Subject: Pallet lift for our two-deck assembly lines

Hello,

We build assembly lines on which aluminium workpiece pallets go out on one deck and come back on the other. At the line's end a worker still carries them across. We want a pneumatic pallet lift with a short powered conveyor on it. We need 20 a year.

The pallets are 400 mm wide and 600 mm long, weigh up to 30 kg loaded, and are carried along their two long edges. They enter and leave at the same end of the lift, at the line's 18 m/min. The carrying surface must meet our decks at 310 and 1,010 mm above the floor, and each level must adjust by 5 mm up or down. A full pallet may press it down by 1 mm at most, or the next one catches. The lift travels at 300 mm/s and handles a pallet every 30 s, two shifts a day.

The bay is 1,250 mm long in the direction of travel and 900 mm across. Nothing may stand higher than 1,350 mm, so that operators can see over it. Four M12 floor anchors are already set, 160 mm apart along the travel and 310 mm across. Our hoist there takes 80 kg. The hall is dry and heated, with some dust, and the bay lies inside the line's guard.

You have air at 6 bar and 24 V DC, 100 W continuous and 8 A at peak. If either fails, the load must not fall. At the upper deck it must stay up over a weekend without air; it may settle by 15 mm.

The builder is a machine shop. At this number it won't pay for moulds or casting patterns, and one fitter assembles each lift with hand tools.

Regards,
Line engineering

# The design

**700 mm of lift under a 1,350 mm ceiling**

The decks are 700 mm apart and the lower one is only 310 mm up, so no ordinary cylinder fits beneath the conveyor. One standing beside it would be at least 700 mm long closed and 1,400 mm with its rod out, above the limit. I therefore take a rodless cylinder, which is itself the column. A magnetically coupled one doesn't leak, but its coupling can break loose and drop the load. I choose a slotted barrel, with a solid yoke from piston to carriage.

The height follows: 700 mm of stroke, two piston halves of 190, two cap pilots of 8 and 6 mm spare at each end make a barrel of 1,108. With two 36 mm caps and a 20 mm foot, the lift stands 1,200 mm high.

About 37 kg moves, by my estimate. With the pallet that is 67 kg, or 657 N. A 63 mm bore gives 3,117 mm² × 0.6 MPa = 1,870 N, or 1,680 N after a tenth for the seals, so the load takes 39%. A 50 mm bore would be at 62% before any guide drag, with little left for starting.

**Carrying a load that hangs out in front**

A column at the closed end would hold the conveyor's middle about 640 mm from its axis. Behind the conveyor, the overhang is 310 mm, and the pallets' way stays free. Two columns would halve the load, but then two cylinders must keep step.

The pallet gives 294 N × 0.31 m = 91 N m. About 17 kg of tracks and arms adds 52, and the plate behind them 12, so 155 N m tilts the carriage forward. I guide it on four greased acetal pads in two V-grooves of the barrel, 200 mm apart in height. Ball rails would run lighter, but they need a machined seat and add weight. From this, each pad takes 155 / 0.2 / 2 = 388 N, which is 548 N on its 45 degree flank, or 0.48 MPa on 1,130 mm². The worst case is a pallet coming in with its whole weight on the end rollers, 475 mm from the column. That adds 140 N m sideways and brings one flank to about 0.9 MPa, but at standstill.

An 8 mm steel plate, 720 × 320 mm, spreads the load from the carriage to two aluminium arms of 20 × 65 mm. With a centred pallet an arm bends by only 0.05 mm at the front track (73 N at 407 mm). The plate that the arms twist is the soft part, so a 30 × 40 mm bar joins its two wings.

**Stopping, and staying up**

A hardened striker meets an M20 shock absorber at each level, and a collar on the absorber is the hard stop. Threads set the level. Lowering at 6 bar would press with 1,870 + 657 = 2,530 N, and the absorber allows 1,960. A regulator therefore lowers at 3.5 bar, which gives 1,750 N. The absorber then takes 25 J over the 14 mm before the collar, plus 3 J of motion, of its 59 J.

A 5/3 valve vents both lines when centred, and two pilot-operated check valves trap the air in the cylinder. A slotted cylinder leaks, so at the top a spring pushes a 12 mm bolt into the carriage. Its slot leaves 6.5 mm of play each way, to suit the level's adjustment. If the lift rises with the bolt out, a ramp pushes the bolt back.

**Two belts from one motor**

The pallets ride on their edges, so I build two narrow tracks. Driven rollers would need a row of bearings and a chain on each side; a 25 mm T5 toothed belt sliding on polyethylene needs three rollers and a pulley. Guides 402 mm apart hold the pallet.

Two motors would have to run in step. I use one, with a 12 mm hexagon shaft through both pulleys. At peak it passes 4 N m to the rear pulley and twists by about half a degree, 0.4 mm at the belt. Dowels set the drive heads square on their beams, so that the pulleys share an axis.

Sixty teeth move the belt 300 mm a turn, so 18 m/min is 60 rpm. At a friction of 0.3 the pallet needs 88 N, or 4.2 N m at the 47.7 mm pitch radius. A 0.25 N m motor through a 40:1 worm at half efficiency gives 5 N m, and 8 at peak. The worm also holds the belts at rest. An M8 absorber stops the pallet: 1.4 J of motion and 0.5 J of belt drive, of its 2.9.

**What twenty a year allows**

Barrel and beams have long, constant sections full of grooves, so I have them extruded in 6063. Their dies are the main special tooling, with a broach for the barrel. The barrel is pressed with its slot closed by a web. Once that is milled out the section springs, so bore and band seat are broached afterwards. End caps, carriage, heads and the upper stop's bracket are milled from 6061, round pieces are turned, the steel plate is laser-cut, and the two nose covers are printed. I buy seals, bands, belts, bearings, gearbox, motor, absorbers, lock, valves, sensors and chain.

A cable chain on the column's left carries the motor cable and two sensor leads. The leads of the lock and the level switches stay in slots of the barrel. The junction board lets the motor run only at a level.

The fitter builds piston and band on the bench, slides them in together and closes the caps. Each belt is threaded through its beam and welded before the pulley goes in. That takes a heated press besides hand tools; can you lend one? The tracks are joined on their shaft, then foot, column, plate, arms and conveyor go together from the floor up. For service, the cylinder comes off the anchored foot after two screws from behind, its four clamps, and its tubes and cables. The check valves leave it under pressure, so each end cap has a hand vent. With the lift at its lower stop, the fitter first opens the bottom one until it falls silent, then the top one, so that the lift can't jump up. The pads have grease nipples and set screws for wear.

**Against the brief**

- Levels of 310 and 1,010 mm: met, at 925 + 85 mm and 700 lower. Adjustment of 5 mm each way: met, with 1 mm left before the piston meets its cap.
- Pallet of 30 kg, 400 × 600 mm, in and out at one end: met, at 39% of the cylinder's force, with 402 mm between the guides and 850 from the stop to the open end.
- 18 m/min: to be tested. 4.2 of 5 N m is a thin margin, and belt friction decides it.
- 300 mm/s: to be tested with the throttles set. It takes 3,117 mm² × 0.3 m/s × 7 = 6.5 l/s of free air.
- A pallet every 30 s: met; travel takes about 10 s. Pad wear is to be tested, at 2.7 km a day and in your hall's dust, since the greased grooves have no wipers.
- 1 mm of sag: probably missed. I estimate 0.44 mm at the front track with the pallet in place; a pallet coming in on the end rollers loads the near arm with 294 × 820 / 690 = 349 N instead of 147. In proportion that is 1.05 mm, before any sideways tilt. Plate and bar must become stiffer and this case be worked out, then tested.
- Bay: met, 1,098 × 789 mm and 1,200 high. Anchors: met, with holes 160 × 310 mm apart.
- 80 kg: the parts add up to about 65; to be weighed.
- 100 W: met. The motor draws 3.6 A, or 86 W, and starts at up to 6 A; valve and lock add 8 W. The sensors come on top, but the motor runs for only about 6 s in 30. A start takes 6.3 of the 8 A.
- No fall: missed between levels; at the top the bolt holds, with 3,000 N against 2,530, but current keeps it drawn, so a loss of air must cut the 24 V too. Between levels the check valves stop the lift, but it then creeps down onto its lower stop; the rate is to be tested. Someone clearing a jam beneath could be crushed: a spring-applied brake must hold the carriage there against 2,530 N, since the regulator may have been left wide open, and open only when air bears it again. Its place and cost are to be worked out.
- Weekend at the top: met with the 24 V off; it settles by 6.5 mm, or 11.5 with the level set fully up.
- No moulds or patterns: met. The extrusion dies and the broach are not costed; quotes must show before release whether they pay at 20 a year.

Other weak spots are my own trade-offs. A loaded lock bolt can't be drawn, so a restart begins with a short lift. The pallet stop sits 152 mm off the pallet's middle and leans on the guides to keep it straight. A new belt must be welded in its beam. Under each beam, next to the drive head, a 9 mm opening remains beside the lower roller, so the belts may run only with the guard closed. Opening the guard must therefore cut the lift's 24 V, which comes from your line's safety relay: does a switch on the guard open that relay, and does an air pressure switch?

The model that follows doesn't yet have the brake. Please hold back its release until the brake is in, the sag is settled, quotes show that dies and broach pay, and you have confirmed both cut-offs. With hand tools alone the belts can't be closed: that need is missed, and a heated press must be found before the first lift is built. Making my own slotted cylinder joins column, guide and drive in one piece, but its sealing has to be proved first.

design.py (build123d, millimetres) builds the pieces and their assembly, and ends with product, the parts list, where each made piece names the folder of its shop programs. Its other words: bodies: what moves as one, the first standing still; joins: how the copies of a body hold; joints: a tree, each at 0 in the pose drawn; after: joints that move first; holds_by: the pair that keeps a setting, or hand, or load; stops: copies that meet at the end of a range; loops: pins that close a linkage; couples: gears, screws, belts and cables; followers: pushed along until they touch; cables: drawn only; order: each copy with the way it comes from, and how far; show: about six seconds of the product at work; stands: false if it is held, hung or bolted down; mounted: what a wall, door or bench holds; limp: a chain's hinge; bends: pressed aside as the other moves; in_place: wound, tied or threaded where it sits; carries: the load of its use; yearly: how many are made in a year; spec: the ratings, loads, sizes and flows of such a product; drives: what moves each axis; tools: tool points with their payload; unit: two parts of one bought reducer or screw. Part 1 of 3:

FILE: design.py
"""Pneumatic pallet lift: a rodless cylinder raises a two-belt conveyor between the decks of a pallet line."""
import math
from dataclasses import dataclass

from build123d import *


XP, XN, YP, YN, ZP, ZN = (1, 0, 0), (-1, 0, 0), (0, 1, 0), (0, -1, 0), (0, 0, 1), (0, 0, -1)
SIDES = (1, -1)
CUT = Mode.SUBTRACT

# Metric screws: pitch, clearance hole, counterbore, socket head, key
PITCH = {3: 0.5, 4: 0.7, 5: 0.8, 6: 1, 8: 1.25, 10: 1.5}
CLEARANCE = {3: 3.4, 4: 4.5, 5: 5.5, 6: 6.6, 8: 9, 10: 11}
COUNTERBORE = {3: 6, 4: 8, 5: 10, 6: 11, 8: 15, 10: 18}
HEAD = {3: 5.5, 4: 7, 5: 8.5, 6: 10, 8: 13, 10: 16}
KEY = {3: 2.5, 4: 3, 5: 4, 6: 5, 8: 6, 10: 8}
g12_d, g12_pitch = 20.955, 1.814  # G1/2, ISO 228
g14_d, g14_pitch = 13.157, 1.337  # G1/4, ISO 228
slot_mouth, slot_lip, slot_w, slot_depth = 8.2, 3, 14.4, 11  # profile slot 8
edge_break = 0.4  # on foot, diamond plate and arms

# Foot
foot_w, foot_front, foot_back, foot_t = 200, -155, 195, 20
anchor_d, anchor_edge = 13, 20
back_w, back_h, back_t = 150, 290, 20
rib_t, rib_base, rib_top = 15, 120, 25
clamp_l, clamp_x, clamp_zs = 30, 63, (160, 290)
clamp_heel, clamp_relief = 4, 0.5  # the clamp bears on claw and heel only

# Rodless cylinder
height, barrel_w, cap_w, cap_h = 1200, 100, 104, 36
half = barrel_w / 2
barrel_z = foot_t + cap_h
barrel_l = height - cap_h - barrel_z
strip_w, strip_t, strip_groove = 20, 2, 1.5
strip_y = strip_groove - half
strip_face = strip_y - strip_t
bore, stroke, barrel_slot, slot_undercut = 63, 700, 10, 1  # bore sized to H9 once the slot is open
bore_lead_l, bore_lead_angle, bore_sink = 2.5, 20, 65.6  # takes the piston's lips and the caps' O-rings in
bore_mouth = bore + 2 * bore_lead_l * math.tan(math.radians(bore_lead_angle))
band_w, band_flat, band_y, band_rib, strip_rib = 18, 11, -32.5, 3, 1
leg_l, leg_t, leg_neck, leg_play, barb = 3.5, 1.2, 1.8, 0.1, 0.4  # band and strip snap into the slot on these legs
shoe_w, shoe_t, shoe_flat, shoe_r, shoe_screw_z = 16, 3, 72, 50, 25
ramp_angle, strip_angle = 10, 15
vee_y, vee_apex, vee_depth = -33, 40.5, 8.5
switch_y, switch_w, switch_room, switch_lip, switch_depth = 23, 5.2, 6.5, 1.5, 5  # T-slot for cylinder switches
claw_y, claw_w, claw_depth = 37, 5, 4
tie_x, tie_y = 28, 38
channel_x, channel_y, channel_d = 37, 20, 8  # air to the top chamber
pilot_h, pilot_groove_z, pilot_groove_w, pilot_groove_d = 8, 3.5, 2.7, 60
cushion_d, cushion_l, cushion_seal_d, cushion_seal_h, cushion_depth = 20, 24, 28, 7, 32
cushion_mouth, cushion_lip = 26, 2  # the lip that keeps the cushion seal in
cushion_seal_z = pilot_h - cushion_lip - cushion_seal_h
band_pocket, band_pocket_w, band_screw_z, strip_screw_z = 11, 8.4, -6, -20
port_ys, port_z = (-4, 26), -cap_h / 2
vent_x, vent_d = 38.5, 3  # the bottom cap's hand vent meets the port behind its thread
needle_l, needle_thread, needle_groove_z, needle_groove_w, needle_groove_d = 27, 6, 15, 2, 5.5
needle_sunk, needle_lift, keeper_d, keeper_l, keeper_y = 8, 3, 3, 24, 4  # a cross pin stops the needle after three turns, its O-ring still sealing
needle_bore, needle_mouth, needle_lead_at, needle_lead_angle, needle_mouth_r, needle_edge_r = 8, 9, 18, 15, 3, 1  # the O-ring's lead-in, ISO 3601-2
needle_lead_l = (needle_mouth - needle_bore) / 2 / math.tan(math.radians(needle_lead_angle))
overtravel = 6
piston_l = (barrel_l - stroke) / 2 - pilot_h - overtravel
piston_z = barrel_z + (barrel_l + stroke) / 2
piston_d, waist_d, waist_z, tongue_d, tongue_w, tongue_z = 62, 46, 88, 30, 19.8, 2
pin_d, pin_y, pin_zs = 8, 3, (13, 39)  # two pins make each half rigid with the yoke, so that the wear rings take its tilt
ring_z, ring_w, ring_d = 160, 10, 60
seal_z, seal_w, seal_d = 177, 7.5, 53
magnet_x, magnet_z, magnet_w, magnet_l = 20, 120, 10, 20
yoke_l, yoke_w, yoke_gap, yoke_head_w, yoke_head_y = 100, 32, 20, 50, -59

# Carriage and plate
carriage_z, carriage_l, carriage_w = 992, 308, 146
carriage_back, plate_back = -53, -82
gib_x, gib_back, gib_screw_x = 51, -20, 65  # the screws' counterbores stay out of the pads' pockets
pad_z, pad_l, pad_w, pad_back, pad_tip, pad_screw_z = 100, 100, 20, 58, 42, 28
pad_play = 0.1  # set without air; 6 bar spreads the vees by 0.06 a side at the pads
backing_t, grease_d = 3, 3.5
wiper_w, wiper_t, wiper_r = 84, 6, 4
striker_t = 16
plate_w, plate_h, plate_flat, tip_top, tip_bottom = 720, 320, 180, 10, -112
plate_t = 8
plate_front = plate_back - plate_t
plate_screws, centre_screws = [(s * 58, z) for s in SIDES for z in (-122, -62, 62, 122)], [(0, 95), (0, -95)]
plate_dowels = [(s * 45, 0) for s in SIDES]
dowel_slot_w, dowel_slot_l = 8.05, 9  # the right dowel places the plate; the left one, in this slot, only levels it
bar_z, bar_h, bar_t, bar_screw_xs = 900, 40, 30, (90, 200, 315)  # the cross bar takes the arms' twist off the plate

# Shock absorbers, M20 x 1.5
damper_x, low_damper_y, damper_d, damper_l, damper_rod_d, damper_stroke = 71, -35, 20, 73, 6, 15
top_stop_z = carriage_z - carriage_l / 2
low_stop_z = top_stop_z - striker_t - stroke
collar_h, collar_proud = 18, 1  # the stop collars take the thrust before the absorbers bottom
post_d, post_h, post_thread = 30, 56, 36
shelf_z, bracket_w, bracket_h, bracket_t, bracket_screw_zs = top_stop_z + 46, 32, 124, 36, (54, 82)
lug_z, lug_w, lug_h, lug_t = 35, 26, 12, 3  # keys the upper stop into the barrel

# Top-level lock: without current a spring sets its bolt in the gib's slot
lock_d, lock_l, lock_thread, bolt_d, bolt_l, bolt_stroke, bolt_grip, bolt_play = 25, 60, 18, 12, 60, 10, 7, 6
bolt_lead, bolt_lead_angle = bolt_grip + 0.5, 40  # a ramp on the rising gib pushes a bolt that is out back in
bolt_lead_l = bolt_lead / math.tan(math.radians(bolt_lead_angle))

# Conveyor
beam_x, beam_l, beam_w, beam_h, beam_z, beam_slot_z = -430, 896, 45, 80, 925, 43
conveyor_w, spacer_l, spacer_d, spacer_x = 420, 10, 20, 330
rear_y = plate_front - spacer_l - beam_w / 2
front_y = rear_y - conveyor_w + beam_w
arm_x, arm_w, arm_h, arm_l = 345, 20, 65, conveyor_w + spacer_l
beam_port_y, beam_port_z, idler_port_y, idler_port_z = 7, 50, 17.5, 55
track_dowel_y, track_dowel_depth = -15, 12  # the left arm's dowels put both pulleys in line
tip_screw_y, tip_screw_z = plate_front - arm_l + 10, -arm_h / 2
belt_w, belt_t, belt_z, return_z = 25, 2, 83, 17
guide_l, guide_w, guide_h, head_guide_x, head_guide_l = 930, 9, 10, -501, 138
guide_x = beam_x + guide_l / 2
guide_y = (beam_w - guide_w) / 2
beam_dowel_d, beam_dowel_l, beam_dowel_sink = 4, 16, 4.6
beam_dowels = [(0, beam_port_z), (guide_y, 74)]  # set each head upright on its beam's milled end, so that both pulleys turn on one axis
guide_screw_xs, head_guide_screw_xs = [205 * k for k in range(-2, 3)], (-36, 36)
drive_x, head_left, head_bottom, head_w = -497, -77, -19, 50
head_right = beam_x - drive_x
bevel_l, bevel_angle = 15, 20
cavity_w, nip_gap = 28, 2  # no finger fits between belt and head
pulley_d, pulley_w, pulley_teeth = 94.6, 26, 60
gap_w, gap_depth, gap_angle, gap_tip_r, gap_root_r = 2.96, 1.25, 50, 0.6, 0.4  # T5 groove, DIN 7721-2 form SE
axis_z = belt_z - pulley_d / 2
journal_d, seat_d, seat_w, shoulder_d, head_hole = 25, 42, 9, 30, 38  # bearing 6905
pulley_float = 0.3  # end play, so that the head's cover doesn't clamp the bearings
shoulder_y = (cavity_w - pulley_float) / 2
journal_end = shoulder_y + seat_w
shaft_af, shaft_l, shaft_mouth, guard_d, guard_wall = 12, 480, 15, 40, 1.5
guard_l = rear_y - front_y - head_w - 1
roller_d, roller_w, roller_bore, axle_d, axle_l, axle_collar, axle_seat = 30, 26, 16, 8, 39.6, 10, 6  # bearing 688
roller_seat, roller_hole = roller_bore - 0.01, 14  # N7 seats against a shoulder
snub = (58, return_z - belt_t - roller_d / 2)
idler_l = 34
idler_x, idler_wall, tension_y, tension_travel = 9, 5, 17, 2
notch_l, notch_r, notch_z = 15, 8.5, 25  # the rollers reach into the beam's ends
idler_zs = (belt_z - roller_d / 2, return_z + roller_d / 2)
nose_l, nose_h, nose_w, nose_z, nose_screw_z = 24, 86, 44, 34, 31
flange_r, flange_side, flange_t, shaft_cap_d, shaft_cap_h = 30, 60, 6, 34, 14
gear_side, gear_l, gear_cap_d, motor_d, motor_top, motor_h = 72, 58, 50, 70, -54, 20
worm_x, worm_y, gear_ratio, gear_pilot = 20, -36, 40, 1.8
holder_x, holder_w, holder_t, holder_low, holder_top = 108, 44, 12, -19, 45
stop_x, stop_w, stop_t, stop_low, stop_top = -368, 28, 25, -14, 53
buffer_z, buffer_proud, buffer_d, buffer_l, buffer_rod_d, buffer_stroke = 46, 4, 8, 41, 2.8, 6  # the pallet's shock absorber, M8 x 1
eye_x = stop_x + stop_w / 2 + buffer_proud + buffer_stroke  # the sensor trips as the pallet meets the absorber's rod
eye_w, eye_t, eye_low, eye_top, eye_reach, eye_y = 44, 3, -10, 20, 40, 25

# Cable chain, duct, junction box, valve
link_pitch, link_h, link_w, links, bend_link = 35, 22, 34, 18, 11
chain_tab, chain_z, chain_screw_zs = 4, 770, (30, 52)
back_bend, full_bend, back_gap, bend_gap = 0.5, 55, 0.05, 6  # the links' crossbars are their stops
chain_x = -half - chain_tab - link_h / 2
tow_w, tow_h, tow_z = 20, 45, 950
duct_z, duct_l, duct_w, duct_h, duct_wall = 110, 590, 35, 25, 2
duct_screw_zs = (40, duct_l / 2, duct_l - 40)
lead_clip_l, lead_clip_w, lead_clip_t, lead_clip_pitch, lock_clip_z, switch_clip_z = 12, 7, 0.6, 135, 460, 430
box_x, box_z, box_w, box_h, box_depth, lid_depth, box_wall = -44, 145, 64, 140, 45, 12, 3
board_w, board_h, board_t, board_z = 54, 100, 1.6, 10
board_screws = [(a * 22, b * 45) for a in SIDES for b in SIDES]
sockets = {"J1": (0, 17), "J2": (0, -19), "J3": (0, -42), "J4": (-9, 41), "J5": (9, 41), "J6": (9, 30), "J7": (-9, 30), "J8": (-9, -30), "J9": (9, -30), "J10": (0, 41)}
top_glands, low_glands, lid_sockets = [(-14, 13), (14, 13), (14, 37), (-14, 37), (0, 25)], [(0, 16), (-11, 35), (11, 35)], (17, -22)
valve_x, valve_z, valve_w, valve_h, valve_t, valve_port_z = 47, 270, 50, 70, 30, 15
riser_x, riser_l, riser_lean, tee_l, branch_at, pilot_x = 32, 45, 20, 50, 34, 71
elbow_x, elbow_l, elbow_swivel, tube_d, pilot_tube_d, tube_grip = 14, 28, 40, 10, 4, 12


# ---------------------------------------------------------------- features
@dataclass(frozen=True)
class Bore:
    """A hole from its mouth. kind: drilled, flat (flat-bottomed), reamed or tapped; core: how deep the drill before a tap or reamer goes."""
    at: tuple
    along: tuple
    d: float
    depth: float
    through: bool = False
    kind: str = "drilled"
    pitch: float = 0
    core: float = 0
    head_d: float = 0
    head_depth: float = 0
    sink_d: float = 0

    @property
    def drill_d(self):
        return {"tapped": round(self.d - self.pitch + 0.01, 1), "reamed": round(self.d - 0.2, 1)}.get(self.kind, self.d)

    def point(self, depth):
        return Vector(self.at) + Vector(self.along) * depth


def tapped(at, along, size, depth, through=False, pitch=None, core=None):
    pitch = pitch or PITCH[size]
    return Bore(at, along, size, depth, through, "tapped", pitch, core or depth + (0 if through else 3 * pitch))


def reamed(at, along, d, depth, through=False):
    return Bore(at, along, d, depth, through, "reamed", core=depth + (0 if through else 1))


def clearance(at, along, size, depth, sunk=0):
    return Bore(at, along, CLEARANCE[size], depth, True, head_d=COUNTERBORE[size] if sunk else 0, head_depth=sunk)


def countersunk(at, along, size, depth):
    return Bore(at, along, CLEARANCE[size], depth, True, sink_d=2.24 * size)  # ISO 10642


def block(x0, x1, y0, y1, z0, z1, mode=Mode.ADD):
    with Locations(((x0 + x1) / 2, (y0 + y1) / 2, (z0 + z1) / 2)):
        Box(abs(x1 - x0), abs(y1 - y0), abs(z1 - z0), mode=mode)


def rod(d, at, along, length, mode=Mode.ADD):
    with Locations(Plane(origin=at, z_dir=along)):
        Cylinder(d / 2, length, align=(Align.CENTER, Align.CENTER, Align.MIN), mode=mode)


def hexagon(af, at, along, length, mode=Mode.ADD):
    with BuildSketch(Plane(origin=at, x_dir=XP, z_dir=along)) as sketch:
        RegularPolygon(af / 2, 6, major_radius=False)
    extrude(sketch.sketch, length, dir=along, mode=mode)


def prism(plane, corners, length, mode=Mode.ADD, radius=0):
    with BuildSketch(plane) as sketch:
        Polygon(*corners, align=None)
        if radius:
            fillet(sketch.vertices(), radius)
    extrude(sketch.sketch, length, dir=plane.z_dir, mode=mode)


def rounded(plane, u0, u1, v0, v1, radius, length, mode=Mode.ADD):
    prism(plane, [(u0, v0), (u1, v0), (u1, v1), (u0, v1)], length, mode, radius)


def turned(profile, mode=Mode.ADD):
    """(diameter, z) corners, revolved about Z."""
    with BuildSketch(Plane.XZ) as sketch:
        Polygon(*[(d / 2, z) for d, z in profile], align=None)
    revolve(sketch.sketch, Axis.Z, mode=mode)


def both_halves(corners):
    """A symmetric outline from its right half."""
    return [*corners, *[(-u, v) for u, v in reversed(corners)]]


def facing_front(y):
    """The sketch plane (x, z) at y; it extrudes toward -y."""
    return Plane.XZ.offset(-y)


def t_slot(mouth, turn):
    """Cuts a profile slot in a sketch; unturned it opens toward +x."""
    with Locations(Location(mouth, turn)):
        Rectangle(slot_depth, slot_mouth, align=(Align.MAX, Align.CENTER), mode=CUT)
        with Locations((-(slot_lip + slot_depth) / 2, 0)):
            Rectangle(slot_depth - slot_lip, slot_w, mode=CUT)


def every(holes):
    return [hole for group in holes.values() for hole in group]


def drill(holes):
    for hole in every(holes):
        rod(hole.d, hole.at, hole.along, hole.depth, CUT)
        if hole.core > hole.depth:
            rod(hole.drill_d, hole.at, hole.along, hole.core, CUT)
        if hole.head_d:
            rod(hole.head_d, hole.at, hole.along, hole.head_depth, CUT)
        if hole.sink_d:
            lead_in(hole.d, hole.at, hole.along, (hole.sink_d - hole.d) / 2)


def lead_in(d, at, along, size=0.5):
    with Locations(Plane(origin=at, z_dir=along)):
        Cone(d / 2 + size, d / 2 - 0.2, size + 0.2, align=(Align.CENTER, Align.CENTER, Align.MIN), mode=CUT)


# ---------------------------------------------------------------- foot
back_y = half + back_t
back_screws, rib_screws, rib_screw_zs = [(x, half + back_t / 2) for x in (-55, 0, 55)], [(0, 110), (0, 165)], (60, 150, 240)
column_screw_xs = (-16, 16)  # from behind, so that the cylinder comes off the anchored foot
foot_holes = {
    "anchor": [Bore((s * (foot_w / 2 - anchor_edge), y, 0), ZP, anchor_d, foot_t, True) for s in SIDES for y in (foot_front + anchor_edge, foot_back - anchor_edge)],
    "back": [clearance((x, y, 0), ZP, 10, foot_t, 11) for x, y in back_screws],
    "post": [clearance((damper_x, low_damper_y, 0), ZP, 10, foot_t, 11)],
    "rib": [clearance((x, y, 0), ZP, 8, foot_t, 9) for x, y in rib_screws]}


def make_foot_plate():
    with BuildPart() as piece:
        rounded(Plane.XY, -foot_w / 2, foot_w / 2, foot_front, foot_back, 10, foot_t)
        chamfer(piece.edges().filter_by(Plane.XY), edge_break)
        drill(foot_holes)
    return piece.part


back_holes = {
    "foot": [tapped((x, y, 0), ZP, 10, 20) for x, y in back_screws],
    "rib": [clearance((0, half, z), YP, 8, back_t, 9) for z in rib_screw_zs],
    "clamp": [tapped((s * clamp_x, half, z - foot_t), YP, 8, back_t, True) for s in SIDES for z in clamp_zs],
    "cap": [clearance((x, back_y, cap_h + port_z), YN, 8, back_t) for x in column_screw_xs],
    "valve": [tapped((valve_x - 18, back_y, valve_z - foot_t + s * 11), YN, 4, 12) for s in SIDES],
    "box": [tapped((box_x, back_y, box_z - foot_t + s * 57), YN, 4, 12) for s in SIDES]}


def make_back_plate():
    with BuildPart() as piece:
        block(-back_w / 2, back_w / 2, half, back_y, 0, back_h)
        drill(back_holes)
    return piece.part


rib_holes = {"foot": [tapped((x, y, 0), ZP, 8, 17) for x, y in rib_screws], "back": [tapped((0, back_y, z), YP, 8, 17) for z in rib_screw_zs]}


def make_rib():
    with BuildPart() as piece:
        prism(Plane.YZ.offset(-rib_t / 2), [(back_y, 0), (back_y + rib_base, 0), (back_y + rib_base, 10), (back_y + rib_top, back_h), (back_y, back_h)], rib_t)
        drill(rib_holes)
    return piece.part


clamp_front = claw_y - claw_w + 0.5
clamp_holes = {"screw": [clearance((clamp_x, clamp_front, 0), YP, 8, half - clamp_front)]}


def make_barrel_clamp():
    with BuildPart() as piece:
        block(half + 0.5, back_w / 2, clamp_front, half, -clamp_l / 2, clamp_l / 2)
        block(half - claw_depth + 0.5, clamp_x, clamp_front, claw_y, -clamp_l / 2, clamp_l / 2)
        block(half, back_w / 2 - clamp_heel, half - clamp_relief, half, -clamp_l / 2, clamp_l / 2, CUT)
        drill(clamp_holes)
    return piece.part


post_holes = {"damper": [tapped((0, 0, post_h), ZN, 20, post_thread, pitch=1.5)], "foot": [tapped((0, 0, 0), ZP, 10, 16, True)]}


def make_damper_post():
    with BuildPart() as piece:
        rod(post_d, (0, 0, 0), ZP, post_h)
        chamfer(piece.edges().filter_by(GeomType.CIRCLE), 0.5)
        drill(post_holes)
    return piece.part


# ---------------------------------------------------------------- cylinder
ties = [(a * tie_x, b * tie_y) for a in SIDES for b in SIDES]
barrel_holes = {
    "tie": [tapped((x, y, z), way, 8, 22) for x, y in ties for z, way in ((0, ZP), (barrel_l, ZN))],
    "cable": [tapped((-half, 0, z - barrel_z), XP, 5, 10) for z in [duct_z + z for z in duct_screw_zs] + [chain_z - z for z in chain_screw_zs]],
    "bracket": [tapped((half, 0, shelf_z + z - barrel_z), XN, 6, 11.5) for z in bracket_screw_zs]}
band_lip_y = -math.sqrt(bore ** 2 - band_w ** 2) / 2
band_seat = [(band_w / 2, band_lip_y), (band_flat / 2, band_y)]  # runs out into the bore: air presses the band's feathered lips on it however the slot spreads
band_root, strip_root = band_y - band_rib, strip_y + strip_rib
barrel_voids = [[(10, -35), (20, -29), (20, -45), (10, -45)], [(46, -8), (46, -21), (37, -30), (23, -28), (32, -17)]]  # back and sides stay solid, to hold the slot shut
lug_seat_z, lug_seat_h, lug_seat_depth = shelf_z + lug_z - barrel_z, lug_h + 0.1, lug_t + 0.5


def bore_section(stock=0):
    """The bore with the band's seat, and stock left on both."""
    with BuildSketch() as section:
        Circle(bore / 2)
        Polygon(*both_halves(band_seat[::-1]), align=None)
        scale(by=1 - 2 * stock / bore)
    return section.sketch


def barrel_section(bore_stock=0):
    """As extruded: a web closes the slot until it is milled out."""
    with BuildSketch() as section:
        Rectangle(barrel_w, barrel_w)
        chamfer(section.vertices(), 7)
        add(bore_section(bore_stock), mode=CUT)
        neck, room, inner, outer = barrel_slot / 2, barrel_slot / 2 + slot_undercut, band_root - leg_neck, strip_root + leg_neck
        Polygon(*both_halves([(neck, 0), (neck, inner), (room, inner - slot_undercut), (room, outer + slot_undercut), (neck, outer)]), align=None, mode=CUT)
        with Locations((0, -half)):
            Rectangle(strip_w + 0.2, 2 * strip_groove, mode=CUT)
        for s in SIDES:
            floor = half - vee_depth
            Polygon(*[(s * x, vee_y + s * k * (x - vee_apex)) for x, k in ((floor, -1), (half, -1), (half, 1), (floor, 1))], align=None, mode=CUT)
            with Locations((s * half, switch_y)):
                Rectangle(2 * switch_depth, switch_w, mode=CUT)
            with Locations((s * (half - (switch_lip + switch_depth) / 2), switch_y)):
                Rectangle(switch_depth - switch_lip, switch_room, mode=CUT)
            with Locations((s * half, claw_y - claw_w / 2)):
                Rectangle(2 * claw_depth, claw_w, mode=CUT)
            with Locations((s * 34, -half)):
                Rectangle(1.5, 1.2, mode=CUT)
            for corners in barrel_voids:
                with BuildSketch(mode=CUT) as void:
                    Polygon(*[(s * x, y) for x, y in corners], align=None)
                    fillet(void.vertices(), 2)
        with Locations(*ties):
            Circle(barrel_holes["tie"][0].drill_d / 2, mode=CUT)
        with Locations((channel_x, channel_y)):
            Circle(channel_d / 2, mode=CUT)
    return section.sketch


def make_barrel():
    with BuildPart() as piece:
        extrude(barrel_section(), barrel_l, dir=ZP)
        block(-barrel_slot / 2, barrel_slot / 2, -half, 0, 0, barrel_l, CUT)
        for z, way in ((0, 1), (barrel_l, -1)):
            turned([(0, z), (bore_mouth, z), (2 * bore - bore_mouth, z + 2 * way * bore_lead_l), (0, z + 2 * way * bore_lead_l)], CUT)
            lead_in(bore, (0, 0, z), (0, 0, way), (bore_sink - bore) / 2)
        rounded(Plane.YZ.offset(half - lug_seat_depth), -bracket_w / 2, bracket_w / 2, lug_seat_z - lug_seat_h / 2, lug_seat_z + lug_seat_h / 2, (bracket_w - lug_w) / 2, lug_seat_depth, CUT)
        drill(barrel_holes)
    return piece.part


def cap_holes(side):
    """The holes that both caps have; side is where the barrel's air channel arrives."""
    return {
        "tie": [clearance((x, y, -cap_h), ZP, 8, cap_h, 9) for x, y in ties],
        "cushion": [Bore((0, 0, pilot_h), ZN, cushion_d + 1, cushion_depth, kind="flat", head_d=cushion_mouth, head_depth=pilot_h - cushion_seal_z)],
        "channel": [Bore((side * channel_x, channel_y, 0), ZN, channel_d, 21, head_d=14.2, head_depth=1.5)],
        "needle": [Bore((-cap_w / 2, 0, port_z), XP, 10, 16, kind="tapped", pitch=1, core=needle_lead_at - 0.4, head_d=12, head_depth=needle_sunk - 2), Bore((-cap_w / 2, 0, port_z), XP, needle_bore, 32, kind="flat")],
        "keeper": [reamed((needle_sunk - needle_lift - keeper_d / 2 - cap_w / 2, keeper_y, 0), ZN, keeper_d - 0.02, keeper_l + 3)],
        "bypass": [Bore((32 - cap_w / 2, 0, port_z), XP, 3, 11), Bore((-23, 0, pilot_h), ZN, 3, 24)],
        "band": [tapped((0, strip_y, band_screw_z), YP, 5, 9, True)],
        "strip": [tapped((0, strip_y, strip_screw_z), YP, 3, 9)]}


bottom_cap_holes = {
    **cap_holes(1),
    "port": [tapped((cap_w / 2, y, port_z), XN, g12_d, 12, pitch=g12_pitch) for y in port_ys],
    "passage": [Bore((cap_w / 2, port_ys[0], port_z), XN, 10, 48)],
    "vent": [tapped((vent_x, -cap_w / 2, port_z), YP, 10, 9, pitch=1)],
    "vent passage": [Bore((vent_x, -cap_w / 2, port_z), YP, vent_d, 42)],
    "back": [tapped((x, half, port_z), YN, 8, 17) for x in column_screw_xs]}
top_cap_holes = {
    **cap_holes(-1),
    "plug": [tapped((-cap_w / 2, channel_y, port_z), XP, 10, 10, pitch=1, core=cap_w / 2 + 6)],
    "vent": [tapped((0, half, port_z + 1), YN, 10, 10, pitch=1, core=42)]}


def needle_lead_in():
    """The cone from the thread's core into the needle's bore, with both edges rounded."""
    start, end = needle_lead_at, needle_lead_at + needle_lead_l
    mouth, edge = (start, needle_mouth / 2), (end, needle_bore / 2)
    plane = Plane(origin=(-cap_w / 2, 0, port_z))
    with BuildSketch(plane) as sketch:
        Polygon((start - 1, 0), (end + 1, 0), (end + 1, needle_bore / 2), edge, mouth, (start - 1, needle_mouth / 2), align=None)
        for corner, radius in ((mouth, needle_mouth_r), (edge, needle_edge_r)):
            fillet(sketch.vertices().sort_by_distance(corner)[0], radius)
    revolve(sketch.sketch, Axis(plane.origin, XP), mode=CUT)


def end_cap(holes):
    with BuildPart() as piece:
        rounded(Plane.XY.offset(-cap_h), -cap_w / 2, cap_w / 2, -cap_w / 2, half, 5, cap_h)
        pilot_d = bore - 0.2
        turned([(0, 0), (pilot_d, 0), (pilot_d, pilot_groove_z), (pilot_groove_d, pilot_groove_z), (pilot_groove_d, pilot_groove_z + pilot_groove_w),
                (pilot_d, pilot_groove_z + pilot_groove_w), (pilot_d, pilot_h - 0.5), (pilot_d - 1, pilot_h), (0, pilot_h)])
        edge = strip_w / 2 + 0.1
        block(-edge, edge, -cap_w / 2, strip_y, -cap_h, 0, CUT)
        with BuildSketch():  # the sealing band's end is clamped in this pocket
            with BuildLine(mode=Mode.PRIVATE):
                middle = CenterArc((0, 0), (pilot_d + band_pocket_w + 0.1) / 2, 252, 36)
            SlotArc(middle, band_pocket_w)
        extrude(amount=band_pocket, dir=ZN, mode=CUT)
        drill(holes)
        needle_lead_in()
        rod(cushion_seal_d, (0, 0, cushion_seal_z), ZP, cushion_seal_h, CUT)
    return piece.part


def make_bottom_cap():
    return end_cap(bottom_cap_holes)


def make_top_cap():
    return end_cap(top_cap_holes)


needle_profile = [(10, 0), (10, needle_thread), (7.8, needle_thread + 1.1), (7.8, 18.5), (6.8, 19), (4, 19), (4, 22), (1.2, needle_l)]


def make_cushion_needle():
    with BuildPart() as piece:
        turned([(0, 0), *needle_profile, (0, needle_l)])
        groove(needle_groove_d, needle_groove_z, needle_groove_w)
        block(-6, 6, -0.75, 0.75, 0, 2, CUT)
    return piece.part


def groove(d, z, width):
    turned([(d, z), (d + 20, z), (d + 20, z + width), (d, z + width)], CUT)


strip_clamp_t = 3
strip_clamp_holes = {"screw": [countersunk((0, strip_screw_z, strip_clamp_t), ZN, 3, strip_clamp_t)]}  # undone from the front


def make_strip_clamp():
    with BuildPart() as piece:
        rounded(Plane.XY, 0.2 - strip_w / 2, strip_w / 2 - 0.2, 0.5 - cap_h, -0.5, 1, strip_clamp_t)
        drill(strip_clamp_holes)
    return piece.part


yoke_crotch, yoke_base = -23.5, 3
band_dip = yoke_crotch + shoe_t - band_root + leg_l
strip_lift = strip_root + leg_l - yoke_head_y + shoe_t
piston_holes = {"pin": [reamed((tongue_w / 2, pin_y, z), XN, pin_d + 0.03, tongue_w, True) for z in pin_zs]}
piston_tail = [(tongue_d - 2, tongue_z), (tongue_d, tongue_z + 1), (tongue_d, yoke_l / 2 + 0.2), (waist_d - 2, yoke_l / 2 + 0.2), (waist_d, yoke_l / 2 + 1.2),
               (waist_d, waist_z), (piston_d - 2, waist_z), (piston_d, waist_z + 1)]
piston_crown = [(piston_d, piston_l - 1), (piston_d - 2, piston_l), (cushion_d, piston_l), (cushion_d, piston_l + cushion_l - 4), (cushion_d - 3, piston_l + cushion_l)]
ramp_w, ramp_y, ramp_z, ramp_l = band_w + 3, band_lip_y + band_dip, 43, 115


def make_piston_half():
    with BuildPart() as piece:
        turned([(0, tongue_z), *piston_tail, *piston_crown, (0, piston_l + cushion_l)])
        groove(ring_d, ring_z, ring_w)
        groove(seal_d, seal_z, seal_w)
        for s in SIDES:
            block(s * tongue_w / 2, s * tongue_d, -tongue_d, tongue_d, 0, piston_tail[2][1], CUT)
        with Locations(Pos(0, ramp_y, ramp_z) * Rot(ramp_angle, 0, 0)):  # the band's ramp
            block(-ramp_w / 2, ramp_w / 2, -20, 0, -yoke_l / 2, ramp_l, CUT)
        with BuildSketch(Plane.YZ.offset(magnet_x)):
            with Locations((0, magnet_z)):
                SlotCenterToCenter(magnet_l, magnet_w + 0.2, rotation=90)
        extrude(amount=piston_d / 2, mode=CUT)
        drill(piston_holes)
    return piece.part


def make_magnet():  # poled along the stroke: 5 mT at the level switch
    with BuildPart() as piece:
        Box(magnet_w, magnet_w, magnet_l, align=(Align.MIN, Align.CENTER, Align.CENTER))
    return piece.part


yoke_holes = {
    "pin": [reamed((yoke_w / 2, pin_y, s * z), XN, pin_d - 0.02, yoke_w, True) for s in SIDES for z in pin_zs],
    "band shoe": [tapped((0, yoke_crotch, s * shoe_screw_z), YN, 3, 9) for s in SIDES],
    "strip shoe": [tapped((0, yoke_head_y, s * shoe_screw_z), YP, 3, 9) for s in SIDES]}


def make_yoke():
    with BuildPart() as piece:
        with BuildSketch():
            for width, y0, y1, mode in ((yoke_head_w, yoke_head_y, -half - 1, Mode.ADD), (barrel_slot - 1, yoke_head_y, 0, Mode.ADD),
                                        (yoke_w, yoke_crotch - yoke_base, yoke_w / 2, Mode.ADD), (yoke_gap, yoke_crotch, yoke_w, CUT)):
                with Locations((0, (y0 + y1) / 2)):
                    Rectangle(width, y1 - y0, mode=mode)
        extrude(amount=yoke_l / 2, both=True)
        drill(yoke_holes)
    return piece.part


shoe_holes = {"screw": [countersunk((0, shoe_t, s * shoe_screw_z), YN, 3, shoe_t) for s in SIDES]}


def make_band_shoe():  # leads the sealing band or the cover strip over the yoke, clear of its edges
    flat, end = shoe_flat / 2, yoke_l / 2
    toe = shoe_t - shoe_r + math.sqrt(shoe_r ** 2 - (end - flat) ** 2)
    with BuildPart() as piece:
        with BuildSketch(Plane.YZ):
            with BuildLine():
                Polyline((toe, end), (0, end), (0, -end), (toe, -end))
                Line((shoe_t, -flat), (shoe_t, flat))
                for s in SIDES:
                    TangentArc((shoe_t, s * flat), (toe, s * end), tangent=(0, s))
            make_face()
        extrude(amount=shoe_w / 2, both=True)
        drill(shoe_holes)
    return piece.part


# ---------------------------------------------------------------- carriage
pocket_xs, pocket_zs, pocket_depth = (15, 50), (12, 134), 19
strip_way_y, key_floor_y = strip_face - strip_lift - 1, yoke_head_y - 0.5
gib_screw_zs, wiper_screws, striker_ys = (-86, -32, 32, 86), [(s * 25, -70) for s in SIDES], (-68, -46)
carriage_holes = {
    "plate": [tapped((x, plate_back, z), YP, 8, 20) for x, z in plate_screws],
    "centre": [tapped((x, plate_back, z), YP, 8, strip_way_y - plate_back, True) for x, z in centre_screws],
    "dowel": [reamed((x, plate_back, z), YP, 7.98, 13) for x, z in plate_dowels],
    "gib": [tapped((s * gib_screw_x, carriage_back, z), YN, 6, 16) for s in SIDES for z in gib_screw_zs],
    "wiper": [tapped((x, y, s * carriage_l / 2), (0, 0, -s), 4, 12) for s in SIDES for x, y in wiper_screws],
    "striker": [tapped((gib_screw_x, striker_ys[0], -carriage_l / 2), ZP, 8, 16)]}


def make_carriage():
    key_z = piston_z - carriage_z
    with BuildPart() as piece:
        block(-carriage_w / 2, carriage_w / 2, plate_back, carriage_back, -carriage_l / 2, carriage_l / 2)
        block(-strip_w / 2 - 1, strip_w / 2 + 1, strip_way_y, carriage_back, -carriage_l / 2, carriage_l / 2, CUT)
        rounded(facing_front(carriage_back), -yoke_head_w / 2 - 9, yoke_head_w / 2 + 9, key_z - yoke_l / 2 - 0.05, key_z + yoke_l / 2 + 0.05, 8.5, carriage_back - key_floor_y, CUT)
        for a in SIDES:
            for b in SIDES:
                rounded(facing_front(plate_back + pocket_depth), *[a * x for x in pocket_xs], *[b * z for z in pocket_zs], 8.5, pocket_depth, CUT)
        drill(carriage_holes)
    return piece.part


pad_floor = pad_back + 0.5
gib_holes = {
    "carriage": [clearance((gib_screw_x, gib_back, z), YN, 6, gib_back - carriage_back, 7) for z in gib_screw_zs],
    "pad": [tapped((carriage_w / 2, vee_y, s * pad_z + k * pad_screw_z), XN, 6, carriage_w / 2 - pad_floor, True) for s in SIDES for k in SIDES],
    "grease": [tapped((carriage_w / 2, vee_y, s * pad_z), XN, 6, carriage_w / 2 - pad_floor, True) for s in SIDES],
    "striker": [tapped((gib_screw_x, striker_ys[1], -carriage_l / 2), ZP, 8, 16)]}


def make_gib():
    end = carriage_l / 2
    with BuildPart() as piece:
        block(gib_x, carriage_w / 2, carriage_back, gib_back, -end, end)
        prism(Plane.YZ.offset(gib_x), [(gib_back, end - bolt_lead_l), (gib_back, end), (gib_back - bolt_lead, end)], carriage_w / 2 - gib_x, CUT)
        with BuildSketch(Plane.YZ.offset(gib_x)):
            with Locations((vee_y, pad_z), (vee_y, -pad_z)):
                RectangleRounded(pad_w + 0.1, pad_l + 0.2, 4.5)
        extrude(amount=pad_floor - gib_x, mode=CUT)
        with BuildSketch(facing_front(gib_back)):  # takes the lock's bolt over the top level's whole adjustment
            with Locations((gib_screw_x, 0)):
                SlotCenterToCenter(2 * bolt_play, bolt_d + 1, rotation=90)
        extrude(amount=bolt_grip + 1, mode=CUT)
        drill(gib_holes)
    return piece.part


pad_holes = {"grease": [Bore((pad_back - backing_t, 0, 0), XN, grease_d, pad_back - backing_t - pad_tip, True)]}


def make_slide_pad():
    apex = vee_apex + pad_play
    with BuildPart() as piece:
        rounded(Plane.YZ.offset(pad_tip), -pad_w / 2, pad_w / 2, -pad_l / 2, pad_l / 2, 5, pad_back - backing_t - pad_tip)
        prism(Plane.XY.offset(-pad_l), [(apex, 0), (apex + 20, -20), (apex + 20, 20)], 2 * pad_l, Mode.INTERSECT)
        drill(pad_holes)
    return piece.part


def make_pad_backing():  # spreads the set screws' push over the pad
    with BuildPart() as piece:
        with BuildSketch():
            RectangleRounded(pad_w - 0.4, pad_l - 0.4, 5)
            Circle(grease_d, mode=CUT)
        extrude(amount=backing_t)
    return piece.part


wiper_holes = {"screw": [countersunk((x, y, wiper_t), ZN, 4, wiper_t) for x, y in wiper_screws]}


def make_wiper():  # its rounded edge presses the cover strip home
    with BuildPart() as piece:
        block(-wiper_w / 2, wiper_w / 2, plate_back + 1, strip_face, 0, wiper_t)
        fillet(piece.edges().filter_by(Axis.X).group_by(Axis.Y)[-1].sort_by(Axis.Z)[0], wiper_r)
        drill(wiper_holes)
    return piece.part


striker_holes = {"screw": [countersunk((gib_screw_x, y, -striker_t), ZP, 8, striker_t) for y in striker_ys]}


def make_striker():  # meets the shock absorbers at both levels
    with BuildPart() as piece:
        block(half + 2, half + 34, plate_back + 2, 13, -striker_t, 0)
        drill(striker_holes)
    return piece.part


bracket_holes = {
    "damper": [tapped((damper_x, 0, 0), ZP, damper_d, post_thread, pitch=1.5)],
    "lock": [tapped((gib_screw_x, bracket_w / 2, carriage_z - shelf_z), YN, lock_thread, bracket_w, True, 1.5)],
    "screw": [clearance((half + bracket_t, 0, z), XN, 6, bracket_t, 6) for z in bracket_screw_zs]}


def make_damper_bracket():
    with BuildPart() as piece:
        block(half, half + bracket_t, -bracket_w / 2, bracket_w / 2, 0, bracket_h)
        block(half - lug_t, half, -lug_w / 2, lug_w / 2, lug_z - lug_h / 2, lug_z + lug_h / 2)
        drill(bracket_holes)
    return piece.part


# ---------------------------------------------------------------- cable chain layout
def chain_turns(step=0):
    """The angle at each link's pin when the lift is step x two pitches below the top: four pins make the bend, and five, bent tighter, between whole steps."""
    whole, part = divmod(step, 1)
    across, rise, turn = 1 + math.sqrt(2), 1 - 2 * part, 45  # the bend's chord, in pitches
    for _ in range(8):
        turn = math.degrees(math.acos(math.hypot(across, rise) / 4 / math.cos(math.radians(turn / 2))))
    lean = math.degrees(math.atan2(across, rise))
    bend = dict(enumerate([lean - 1.5 * turn, turn, turn, turn, 180 - lean - 1.5 * turn], bend_link - 1 - int(whole)))
    return [round(bend.get(k, 0), 2) for k in range(links)]


def chain_places():
    """Each link's place from the fixed end, and last that of the moving end."""
    places, place = [], Pos(chain_x, 0, chain_z)
    for turn in chain_turns():
        places.append(place * Rot(0, -turn, 0))
        place = places[-1] * Pos(0, 0, link_pitch)
    return [*places, place]


*link_places, chain_end = chain_places()
tow_x = round(chain_end.position.X - link_h / 2 - chain_tab - tow_w / 2, 2)

# ---------------------------------------------------------------- plate and arms
arm_screw_zs, tow_screw_zs = (-11, -33), (11, 34)
plate_outline = [(plate_flat / 2, -plate_h / 2), (plate_w / 2, tip_bottom), (plate_w / 2, tip_top), (plate_flat / 2, plate_h / 2)]
plate_holes = {
    "carriage": [countersunk((x, plate_front, z), YP, 8, plate_t) for x, z in plate_screws],
    "centre": [countersunk((x, plate_front, z), YP, 8, plate_t) for x, z in centre_screws],
    "bar": [clearance((s * x, plate_back, bar_z - carriage_z), YN, 8, plate_t) for s in SIDES for x in bar_screw_xs],
    "dowel": [Bore((x, plate_back, z), YN, 8.03, plate_t, True, "reamed", sink_d=9) for x, z in plate_dowels[:1]],
    "tow": [countersunk((tow_x, plate_front, tow_z + z - carriage_z), YP, 6, plate_t) for z in tow_screw_zs],
    "arm": [clearance((s * arm_x, plate_back, beam_z + z - carriage_z), YN, 8, plate_t) for s in SIDES for z in arm_screw_zs],
    "track": [clearance((s * spacer_x, plate_back, beam_z + beam_slot_z - carriage_z), YN, 8, plate_t) for s in SIDES]}


def make_diamond_plate():
    with BuildPart() as piece:
        prism(facing_front(plate_back), both_halves(plate_outline), plate_t, radius=8)
        with BuildSketch(facing_front(plate_back)):
            with Locations(plate_dowels[1]):
                SlotOverall(dowel_slot_l, dowel_slot_w)
        extrude(amount=plate_t, mode=CUT)
        chamfer(piece.edges().filter_by(Plane.XZ), edge_break)
        drill(plate_holes)
    return piece.part


bar_l = 2 * arm_x - arm_w - 2
bar_holes = {
    "plate": [tapped((s * x, 0, 0), YN, 8, 20) for s in SIDES for x in bar_screw_xs],
    "key": [Bore((0, 0, carriage_z + centre_screws[1][1] - bar_z), YN, 10, bar_t, True)]}


def make_cross_bar():
    with BuildPart() as piece:
        block(-bar_l / 2, bar_l / 2, -bar_t, 0, -bar_h / 2, bar_h / 2)
        drill(bar_holes)
    return piece.part


arm_holes = {
    "dowel": [reamed((0, y + track_dowel_y, 0), ZN, 4.98, track_dowel_depth) for y in (front_y, rear_y)],
    "tip": [clearance((arm_w / 2, tip_screw_y, tip_screw_z), XN, 5, arm_w)],
    "plate": [tapped((0, plate_front, z), YN, 8, 19.5) for z in arm_screw_zs],
    "track": [clearance((0, y, -arm_h), ZP, 8, arm_h, 15) for y in (front_y, rear_y)]}


def make_arm():
    with BuildPart() as piece:
        block(-arm_w / 2, arm_w / 2, plate_front - arm_l, plate_front, -arm_h, 0)
        chamfer(piece.edges(), edge_break)
        drill(arm_holes)
    return piece.part


def make_track_spacer():
    with BuildPart() as piece:
        rod(spacer_d, (0, 0, 0), ZP, spacer_l)
        Hole(CLEARANCE[8] / 2)
    return piece.part


tow_holes = {
    "plate": [tapped((0, plate_back, z), YP, 6, 14) for z in tow_screw_zs],
    "chain": [tapped((tow_w / 2, 0, round(chain_end.position.Z) - z - tow_z), XN, 5, 12) for z in chain_screw_zs]}


def make_tow_arm():
    with BuildPart() as piece:
        block(-tow_w / 2, tow_w / 2, plate_back, link_w / 2, 0, tow_h)
        drill(tow_holes)
    return piece.part


# ---------------------------------------------------------------- tracks
beam_mid = beam_x + beam_l / 2
wear_z, wear_floor, wear_sunk = beam_h - 3, 4, 1.5
beam_holes = {
    "head": [tapped((-beam_l / 2, s * beam_port_y, beam_port_z), XP, 6, 16) for s in SIDES],
    "head dowel": [Bore((-beam_l / 2, y, z), XP, beam_dowel_d + 0.03, beam_dowel_l / 2 + 2, kind="reamed", sink_d=beam_dowel_sink) for y, z in beam_dowels],
    "idler": [tapped((beam_l / 2, s * idler_port_y, idler_port_z), XN, 4, 12) for s in SIDES],
    "dowel": [reamed((-arm_x - beam_mid, track_dowel_y, 0), ZP, 5.05, 2.5, True)],
    "guide": [tapped((guide_x - beam_mid + x, s * guide_y, beam_h), ZN, 3, 7) for s in SIDES for x in guide_screw_xs],
    "wear": [tapped((0, 0, wear_z), ZN, 3, wear_floor, True)]}
dovetail = [(15, wear_z), (13, beam_h), (13, belt_z)]


def beam_section():
    with BuildSketch() as section:
        RectangleRounded(beam_w, beam_h, 1.5, align=(Align.CENTER, Align.MIN))
        t_slot((0, 0), -90)
        for s in SIDES:
            t_slot((s * beam_w / 2, beam_slot_z), 90 - 90 * s)
            with Locations((s * beam_w / 2, 8)):
                Rectangle(1, 1.5, mode=CUT)
        belt_way = [(9.5, 13), (9.5, 2.5), (20, 2.5), (20, 33.5), (9, 33.5), (9, 44.5)]
        upper_void = [(13, 55.5), (13, 59), (20, 59), (20, 69), (13, 69), (13, wear_z - wear_floor)]
        for corners in (dovetail, belt_way, upper_void):
            Polygon(*both_halves(corners), align=None, mode=CUT)
        for port in beam_holes["head"] + beam_holes["idler"]:
            with Locations(port.at[1:]):
                Circle(port.drill_d / 2, mode=CUT)
    return section.sketch


def make_beam():
    with BuildPart() as piece:
        extrude(Plane.YZ * beam_section(), beam_l / 2, both=True)
        for end, z0, z1 in ((-beam_l / 2, 0, notch_z), (beam_l / 2, notch_z, beam_h)):
            rounded(Plane.XY.offset(z0), end - notch_l, end + notch_l, -cavity_w / 2, cavity_w / 2, notch_r, z1 - z0, CUT)
        drill(beam_holes)
    return piece.part


lip_y, lip_z, belt_play = 15, belt_z + 1.2, 0.3  # the wear strip's lips keep the belt in its track
wear_section = both_halves([*[(y - 0.2, z) for y, z in dovetail[:2]], (lip_y, beam_h + 0.4), (lip_y, lip_z), (belt_w / 2 + belt_play, lip_z), (belt_w / 2 + belt_play, belt_z)])
wear_l = beam_l - 16  # screwed in the middle, and free to grow at both ends
wear_holes = {"screw": [Bore((0, 0, belt_z), ZN, CLEARANCE[3], belt_z - wear_z, True, sink_d=2.24 * 3 + 2 * wear_sunk)]}


def make_wear_strip():
    with BuildPart() as piece:
        prism(Plane.YZ.offset(-wear_l / 2), wear_section, wear_l)
        drill(wear_holes)
    return piece.part


guide_lead, guide_taper = 15, 2
rebate_w, rebate_h = lip_y + 0.2 - guide_y + guide_w / 2, lip_z + 0.3 - beam_h  # room for the wear strip's lip


def guide_holes(screw_xs):
    return {"screw": [clearance((x, 0, guide_h), ZN, 3, guide_h, 4) for x in screw_xs]}


def guide(length, screw_xs):
    end, edge = length / 2, guide_w / 2
    prism(Plane.XY, both_halves([(end - guide_lead, -edge), (end, guide_taper - edge), (end, edge - guide_taper), (end - guide_lead, edge)]), guide_h)
    drill(guide_holes(screw_xs))


def make_guide_strip():
    with BuildPart() as piece:
        guide(guide_l, guide_screw_xs)
        block(-guide_l / 2, guide_l / 2, guide_w / 2 - rebate_w, guide_w / 2, 0, rebate_h, CUT)
    return piece.part


def make_head_guide():
    with BuildPart() as piece:
        guide(head_guide_l, head_guide_screw_xs)
    return piece.part


cheek_y = cavity_w / 2
cheek_t = head_w / 2 - cheek_y
head_wall, head_floor = 12, -16
head_screws, head_dowels = [(-57, 73), (-57, -11), (61, 73), (61, 28)], [(-57, 2), (61, 62)]
flange_screws = [(flange_r, 0), (0, flange_r), (-flange_r, 0), (0, -flange_r)]


def cheek_holes(side):
    return {
        "flange": [tapped((x, side * head_w / 2, axis_z + z), (0, -side, 0), 4, cheek_t, True) for x, z in flange_screws],
        "axle": [Bore((snub[0], side * cheek_y, snub[1]), (0, side, 0), axle_d + 0.1, axle_seat, kind="flat")],
        "guide": [tapped((head_guide_x - drive_x + x, side * guide_y, beam_h), ZN, 3, 7) for x in head_guide_screw_xs]}


head_body_holes = {
    **cheek_holes(1),
    "cover": [tapped((x, -cheek_y, z), YP, 4, 12) for x, z in head_screws],
    "dowel": [reamed((x, -cheek_y, z), YP, 4.98, 9) for x, z in head_dowels],
    "beam": [clearance((head_right, s * beam_port_y, beam_port_z), XN, 6, head_wall) for s in SIDES],
    "beam dowel": [Bore((head_right, y, z), XN, beam_dowel_d - 0.02, beam_dowel_l / 2 + 1, kind="reamed", sink_d=beam_dowel_sink) for y, z in beam_dowels],
    "nose": [tapped((head_left, 0, nose_z + s * nose_screw_z), XP, 4, 10) for s in SIDES]}
head_cover_holes = {
    **cheek_holes(-1),
    "body": [clearance((x, -head_w / 2, z), YP, 4, cheek_t, 4.5) for x, z in head_screws],
    "dowel": [reamed((x, -cheek_y, z), YN, 5.02, cheek_t, True) for x, z in head_dowels]}


def cheek_features(side):
    """The bearing seat and the bevel toward the nose."""
    mouth, out = (0, side * cheek_y, axis_z), (0, side, 0)
    rod(seat_d, mouth, out, seat_w, CUT)
    rod(head_hole, mouth, out, cheek_t, CUT)
    lead_in(seat_d, mouth, out)
    fall = bevel_l * math.tan(math.radians(bevel_angle))
    prism(Plane.XY.offset(head_bottom), [(head_left, side * (head_w / 2 - fall)), (head_left + bevel_l, side * head_w / 2), (head_left, side * head_w / 2)], beam_h - head_bottom, CUT)


def make_head_body():
    with BuildPart() as piece:
        block(head_left, head_right, cheek_y, head_w / 2, head_bottom, beam_h)
        with BuildSketch(facing_front(cheek_y)) as walls:
            Polygon((head_left, head_bottom), (head_right, head_bottom), (head_right, head_floor), (-51, head_floor), (-51, 10), (head_left, 10), align=None)
            fillet(walls.vertices().sort_by_distance((-51, head_floor, 0))[0], 9)
            Polygon((head_left, 59), (-30, 59), (-30, beam_h), (head_left, beam_h), align=None)
            with Locations((0, axis_z)):
                Circle(pulley_d / 2 + belt_t + nip_gap, mode=CUT)
            Polygon((head_right - head_wall, 21), (head_right, 21), (head_right, beam_h), (head_right - head_wall, beam_h), align=None)
        extrude(amount=cavity_w, dir=YN)
        cheek_features(1)
        drill(head_body_holes)
    return piece.part


def make_head_cover():
    with BuildPart() as piece:
        block(head_left, head_right, -head_w / 2, -cheek_y, head_bottom, beam_h)
        cheek_features(-1)
        drill(head_cover_holes)
    return piece.part


nose_holes = {"screw": [clearance((-nose_l, 0, s * nose_screw_z), XP, 4, nose_l, nose_l - 4) for s in SIDES]}


def make_nose_cover():
    with BuildPart() as piece:
        with BuildSketch(Plane.XZ):
            with BuildLine():
                ThreePointArc((-2, nose_h / 2), (-nose_l, 0), (-2, -nose_h / 2))
                Polyline((-2, -nose_h / 2), (0, -nose_h / 2), (0, nose_h / 2), (-2, nose_h / 2))
            make_face()
        extrude(amount=nose_w / 2, both=True)
        fillet(piece.edges().filter_by(GeomType.CIRCLE), 1.5)
        rounded(Plane.YZ.offset(-15), 4 - nose_w / 2, nose_w / 2 - 4, -22, 22, 4, 15, CUT)
        drill(nose_holes)
    return piece.part


pulley_half = [(pulley_d, pulley_w / 2), (shoulder_d, pulley_w / 2), (shoulder_d, shoulder_y), (journal_d + 0.01, shoulder_y),
               (journal_d + 0.01, journal_end - 0.5), (journal_d - 1, journal_end)]  # journal 25 k6


def toothed_bar_section():
    rim, spread = pulley_d / 2, math.tan(math.radians(gap_angle / 2))
    with BuildSketch() as section:
        Circle(rim)
        with PolarLocations(0, pulley_teeth, 180 / pulley_teeth):
            Polygon(*both_halves([(gap_w / 2 - gap_depth * spread, rim - gap_depth), (gap_w / 2, rim)]), align=None, mode=CUT)
        fillet([v for v in section.vertices() if math.hypot(v.X, v.Y) > rim - 0.1 and abs(v.Y) > 0.1], gap_tip_r)
        fillet([v for v in section.vertices() if math.hypot(v.X, v.Y) < rim - gap_depth + 0.1], gap_root_r)
    return section.sketch


def make_drive_pulley():
    end = journal_end
    with BuildPart() as piece:
        extrude(toothed_bar_section(), pulley_w / 2, both=True)
        turned([(0, -end), *[(d, -z) for d, z in pulley_half[:0:-1]], *pulley_half[1:], (0, end)])
        for s in SIDES:
            lead_in(shaft_af, (0, 0, s * end), (0, 0, -s), (shaft_mouth - shaft_af) / 2)
        hexagon(shaft_af + 0.1, (0, 0, -end), ZP, 2 * end, CUT)
    return piece.part

def make_drive_shaft():
    with BuildPart() as piece:
        hexagon(shaft_af, (0, 0, 0), ZP, shaft_l)
        turned([(0, 0), (shaft_af - 1, 0), (shaft_af + 3, 2), (shaft_af + 3, shaft_l - 2), (shaft_af - 1, shaft_l), (0, shaft_l)], Mode.INTERSECT)
    return piece.part


def make_shaft_guard():
    return ring(guard_d - 2 * guard_wall, guard_d, guard_l)


seat_z = roller_w / 2 - 5


def make_roller():
    with BuildPart() as piece:
        Cylinder(roller_d / 2, roller_w)
        Hole(roller_seat / 2)
        chamfer(piece.edges().filter_by(GeomType.CIRCLE), 0.3)
        turned([(roller_hole, -seat_z), (roller_d, -seat_z), (roller_d, seat_z), (roller_hole, seat_z)])
    return piece.part


collar_z = seat_z - 0.05
axle_half = [(axle_collar, collar_z), (axle_d, collar_z), (axle_d, axle_l / 2 - 0.4), (axle_d - 0.8, axle_l / 2)]
axle_profile = [(0, -axle_l / 2), *[(d, -z) for d, z in reversed(axle_half)], *axle_half, (0, axle_l / 2)]
tension_holes = {"screw": [tapped((axle_d / 2, 0, s * tension_y), XN, 3, axle_d, True) for s in SIDES]}


def make_roller_axle():
    with BuildPart() as piece:
        turned(axle_profile)
    return piece.part


def make_tension_axle():
    with BuildPart() as piece:
        turned(axle_profile)
        drill(tension_holes)
    return piece.part


idler_screws = [(8, 6.5), (26, 6.5)]


def idler_holes(side):
    return {
        "beam": [clearance((idler_l, side * idler_port_y, idler_port_z), XN, 4, idler_l, 4)],
        "tension": [clearance((idler_l, side * tension_y, z), XN, 3, idler_l - idler_x - 4, 3.2) for z in idler_zs],
        "half": [clearance((x, beam_w / 2, z), YN, 4, beam_w / 2, 6) if side > 0 else tapped((x, 0, z), YN, 4, 11) for x, z in idler_screws]}


def idler_half(side):
    with BuildPart() as piece:
        block(0, idler_l, 0, side * beam_w / 2, 0, beam_h)
        with BuildSketch(Plane.XZ):  # room for rollers and belt
            with Locations((idler_l - idler_wall, 13)):
                RectangleRounded(2 * idler_l, 2 * beam_h, 4.5, align=(Align.MAX, Align.MIN))
        extrude(amount=cheek_y, dir=(0, side, 0), mode=CUT)
        with BuildSketch(Plane.XZ):
            with Locations(*[(idler_x, z) for z in idler_zs]):  # both rollers slide: 8 mm of belt in all
                SlotCenterToCenter(2 * tension_travel, axle_d + 0.1)
        extrude(amount=cheek_y + axle_seat, dir=(0, side, 0), mode=CUT)
        drill(idler_holes(side))
    return piece.part


def make_idler_front_half():
    return idler_half(-1)


def make_idler_rear_half():
    return idler_half(1)


flange_holes = {"screw": [clearance((x, y, flange_t), ZN, 4, flange_t) for x, y in flange_screws]}


def flange(held_d):
    with BuildPart() as piece:
        with BuildSketch():
            RectangleRounded(flange_side, flange_side, 8, rotation=45)
            Circle(held_d / 2 + 0.25, mode=CUT)
        extrude(amount=flange_t)
        drill(flange_holes)
    return piece.part


def make_bearing_flange():
    return flange(shaft_cap_d)


def make_guard_flange():
    return flange(guard_d)


shaft_cap_rim, shaft_cap_collar, shaft_cap_bore, shaft_cap_hollow = head_hole - 0.3, 1.8, 20, 4
shaft_cap_profile = [(shaft_cap_rim, -shaft_cap_collar), (shaft_cap_rim, 0), (shaft_cap_d, 0), (shaft_cap_d, shaft_cap_h - 3), (shaft_cap_d - 6, shaft_cap_h)]


def make_shaft_cap():
    with BuildPart() as piece:
        turned([(0, -shaft_cap_collar), *shaft_cap_profile, (0, shaft_cap_h)])
        rod(shaft_cap_bore, (0, 0, -shaft_cap_collar), ZP, shaft_cap_hollow, CUT)
    return piece.part


sensor_screws = [(x, -holder_t / 2) for x in (-16, -4)]
holder_holes = {
    "slot": [clearance((s * 13, -holder_t, 0), YP, 5, holder_t) for s in SIDES],
    "sensor": [tapped((x, y, holder_top), ZN, 3, 8) for x, y in sensor_screws]}


def make_sensor_holder():
    with BuildPart() as piece:
        block(-holder_w / 2, holder_w / 2, -holder_t, 0, holder_low, holder_top)
        fillet(piece.edges().filter_by(Axis.Y).group_by(Axis.Z)[0], 4)
        drill(holder_holes)
    return piece.part


stop_tongue = 1.2
stop_holes = {
    "slot": [clearance((0, -stop_t, 0), YP, 8, stop_t + stop_tongue, 10)],
    "buffer": [tapped((stop_w / 2, -stop_t / 2, buffer_z), XN, buffer_d, stop_w, True, 1)]}


def make_pallet_stop():
    with BuildPart() as piece:
        block(-stop_w / 2, stop_w / 2, -stop_t, 0, stop_low, stop_top)
        block(-stop_w / 2, stop_w / 2, 0, stop_tongue, -3.9, 3.9)  # keyed in the slot
        drill(stop_holes)
    return piece.part


eye_holes = {
    "slot": [clearance((s * 12, eye_t, 0), YN, 5, eye_t) for s in SIDES],
    "sensor": [Bore((0, eye_y, eye_top), ZN, 12.5, eye_t, True)]}


def make_sensor_bracket():
    with BuildPart() as piece:
        with BuildSketch(Plane.YZ) as section:
            Polygon((0, eye_low), (eye_t, eye_low), (eye_t, eye_top - eye_t), (eye_reach, eye_top - eye_t), (eye_reach, eye_top), (0, eye_top), align=None)
            fillet(section.vertices().sort_by_distance((0, eye_top, 0))[0], 2 * eye_t)
            fillet(section.vertices().sort_by_distance((eye_t, eye_top - eye_t, 0))[0], eye_t)
        extrude(amount=eye_w / 2, both=True)
        drill(eye_holes)
    return piece.part


def make_junction_board():
    with BuildPart() as piece:
        block(-board_w / 2, board_w / 2, -board_h / 2, board_h / 2, 0, board_t)
        with Locations(*board_screws):
            Hole(1.6)
    return piece.part


# ---------------------------------------------------------------- standard parts
def shank(d, length):
    return [(0, -length), (d - 0.8, -length), (d, 0.4 - length)]


def cap_screw(d, length):  # ISO 4762
    with BuildPart() as piece:
        turned([*shank(d, length), (d, 0), (HEAD[d], 0), (HEAD[d], 0.9 * d), (HEAD[d] - 0.2 * d, d), (0, d)])
        hexagon(KEY[d], (0, 0, d), ZN, 0.55 * d, CUT)
    return piece.part


def sunk_screw(d, length):  # ISO 10642
    with BuildPart() as piece:
        turned([*shank(d, length), (d, -0.62 * d), (2.24 * d, 0), (0, 0)])
        hexagon(0.625 * d, (0, 0, 0), ZN, 0.44 * d, CUT)
    return piece.part


def button_screw(d, length):  # ISO 7380
    with BuildPart() as piece:
        turned([*shank(d, length), (d, 0), (1.9 * d, 0), (1.9 * d, 0.08 * d), (1.7 * d, 0.24 * d), (0.8 * d, 0.55 * d), (0, 0.55 * d)])
        hexagon(0.6 * d, (0, 0, 0.55 * d), ZN, 0.35 * d, CUT)
    return piece.part


def set_screw(d, length):  # ISO 4026
    with BuildPart() as piece:
        turned([*shank(d, length), (d, 0), (0, 0)])
        hexagon(d / 2, (0, 0, 0), ZN, 0.39 * length, CUT)
    return piece.part


def thin_nut(d, af):  # ISO 4035
    with BuildPart() as piece:
        hexagon(af, (0, 0, 0), ZP, d / 2)
        turned([(d, 0), (af, 0), (1.2 * af, 0.08 * af), (1.2 * af, d / 2 - 0.08 * af), (af, d / 2), (d, d / 2)], Mode.INTERSECT)
    return piece.part


def dowel(d, length):  # ISO 2338
    with BuildPart() as piece:
        rod(d, (0, 0, 0), ZP, length)
        chamfer(piece.edges().filter_by(GeomType.CIRCLE), d / 10)
    return piece.part


def ring(inside, outside, width):
    with BuildPart() as piece:
        turned([(inside, 0), (outside, 0), (outside, width), (inside, width)])
    return piece.part


def bearing_ring(fit_d, race_d, width):
    """One ring of a ball bearing; the row of balls is drawn as a bead of the outer ring in the inner ring's raceway."""
    with BuildPart() as piece:
        turned([(fit_d, 0), (race_d, 0), (race_d, 0.3 * width), (race_d - 0.3 * width, 0.4 * width), (race_d - 0.3 * width, 0.6 * width), (race_d, 0.7 * width), (race_d, width), (fit_d, width)])
    return piece.part
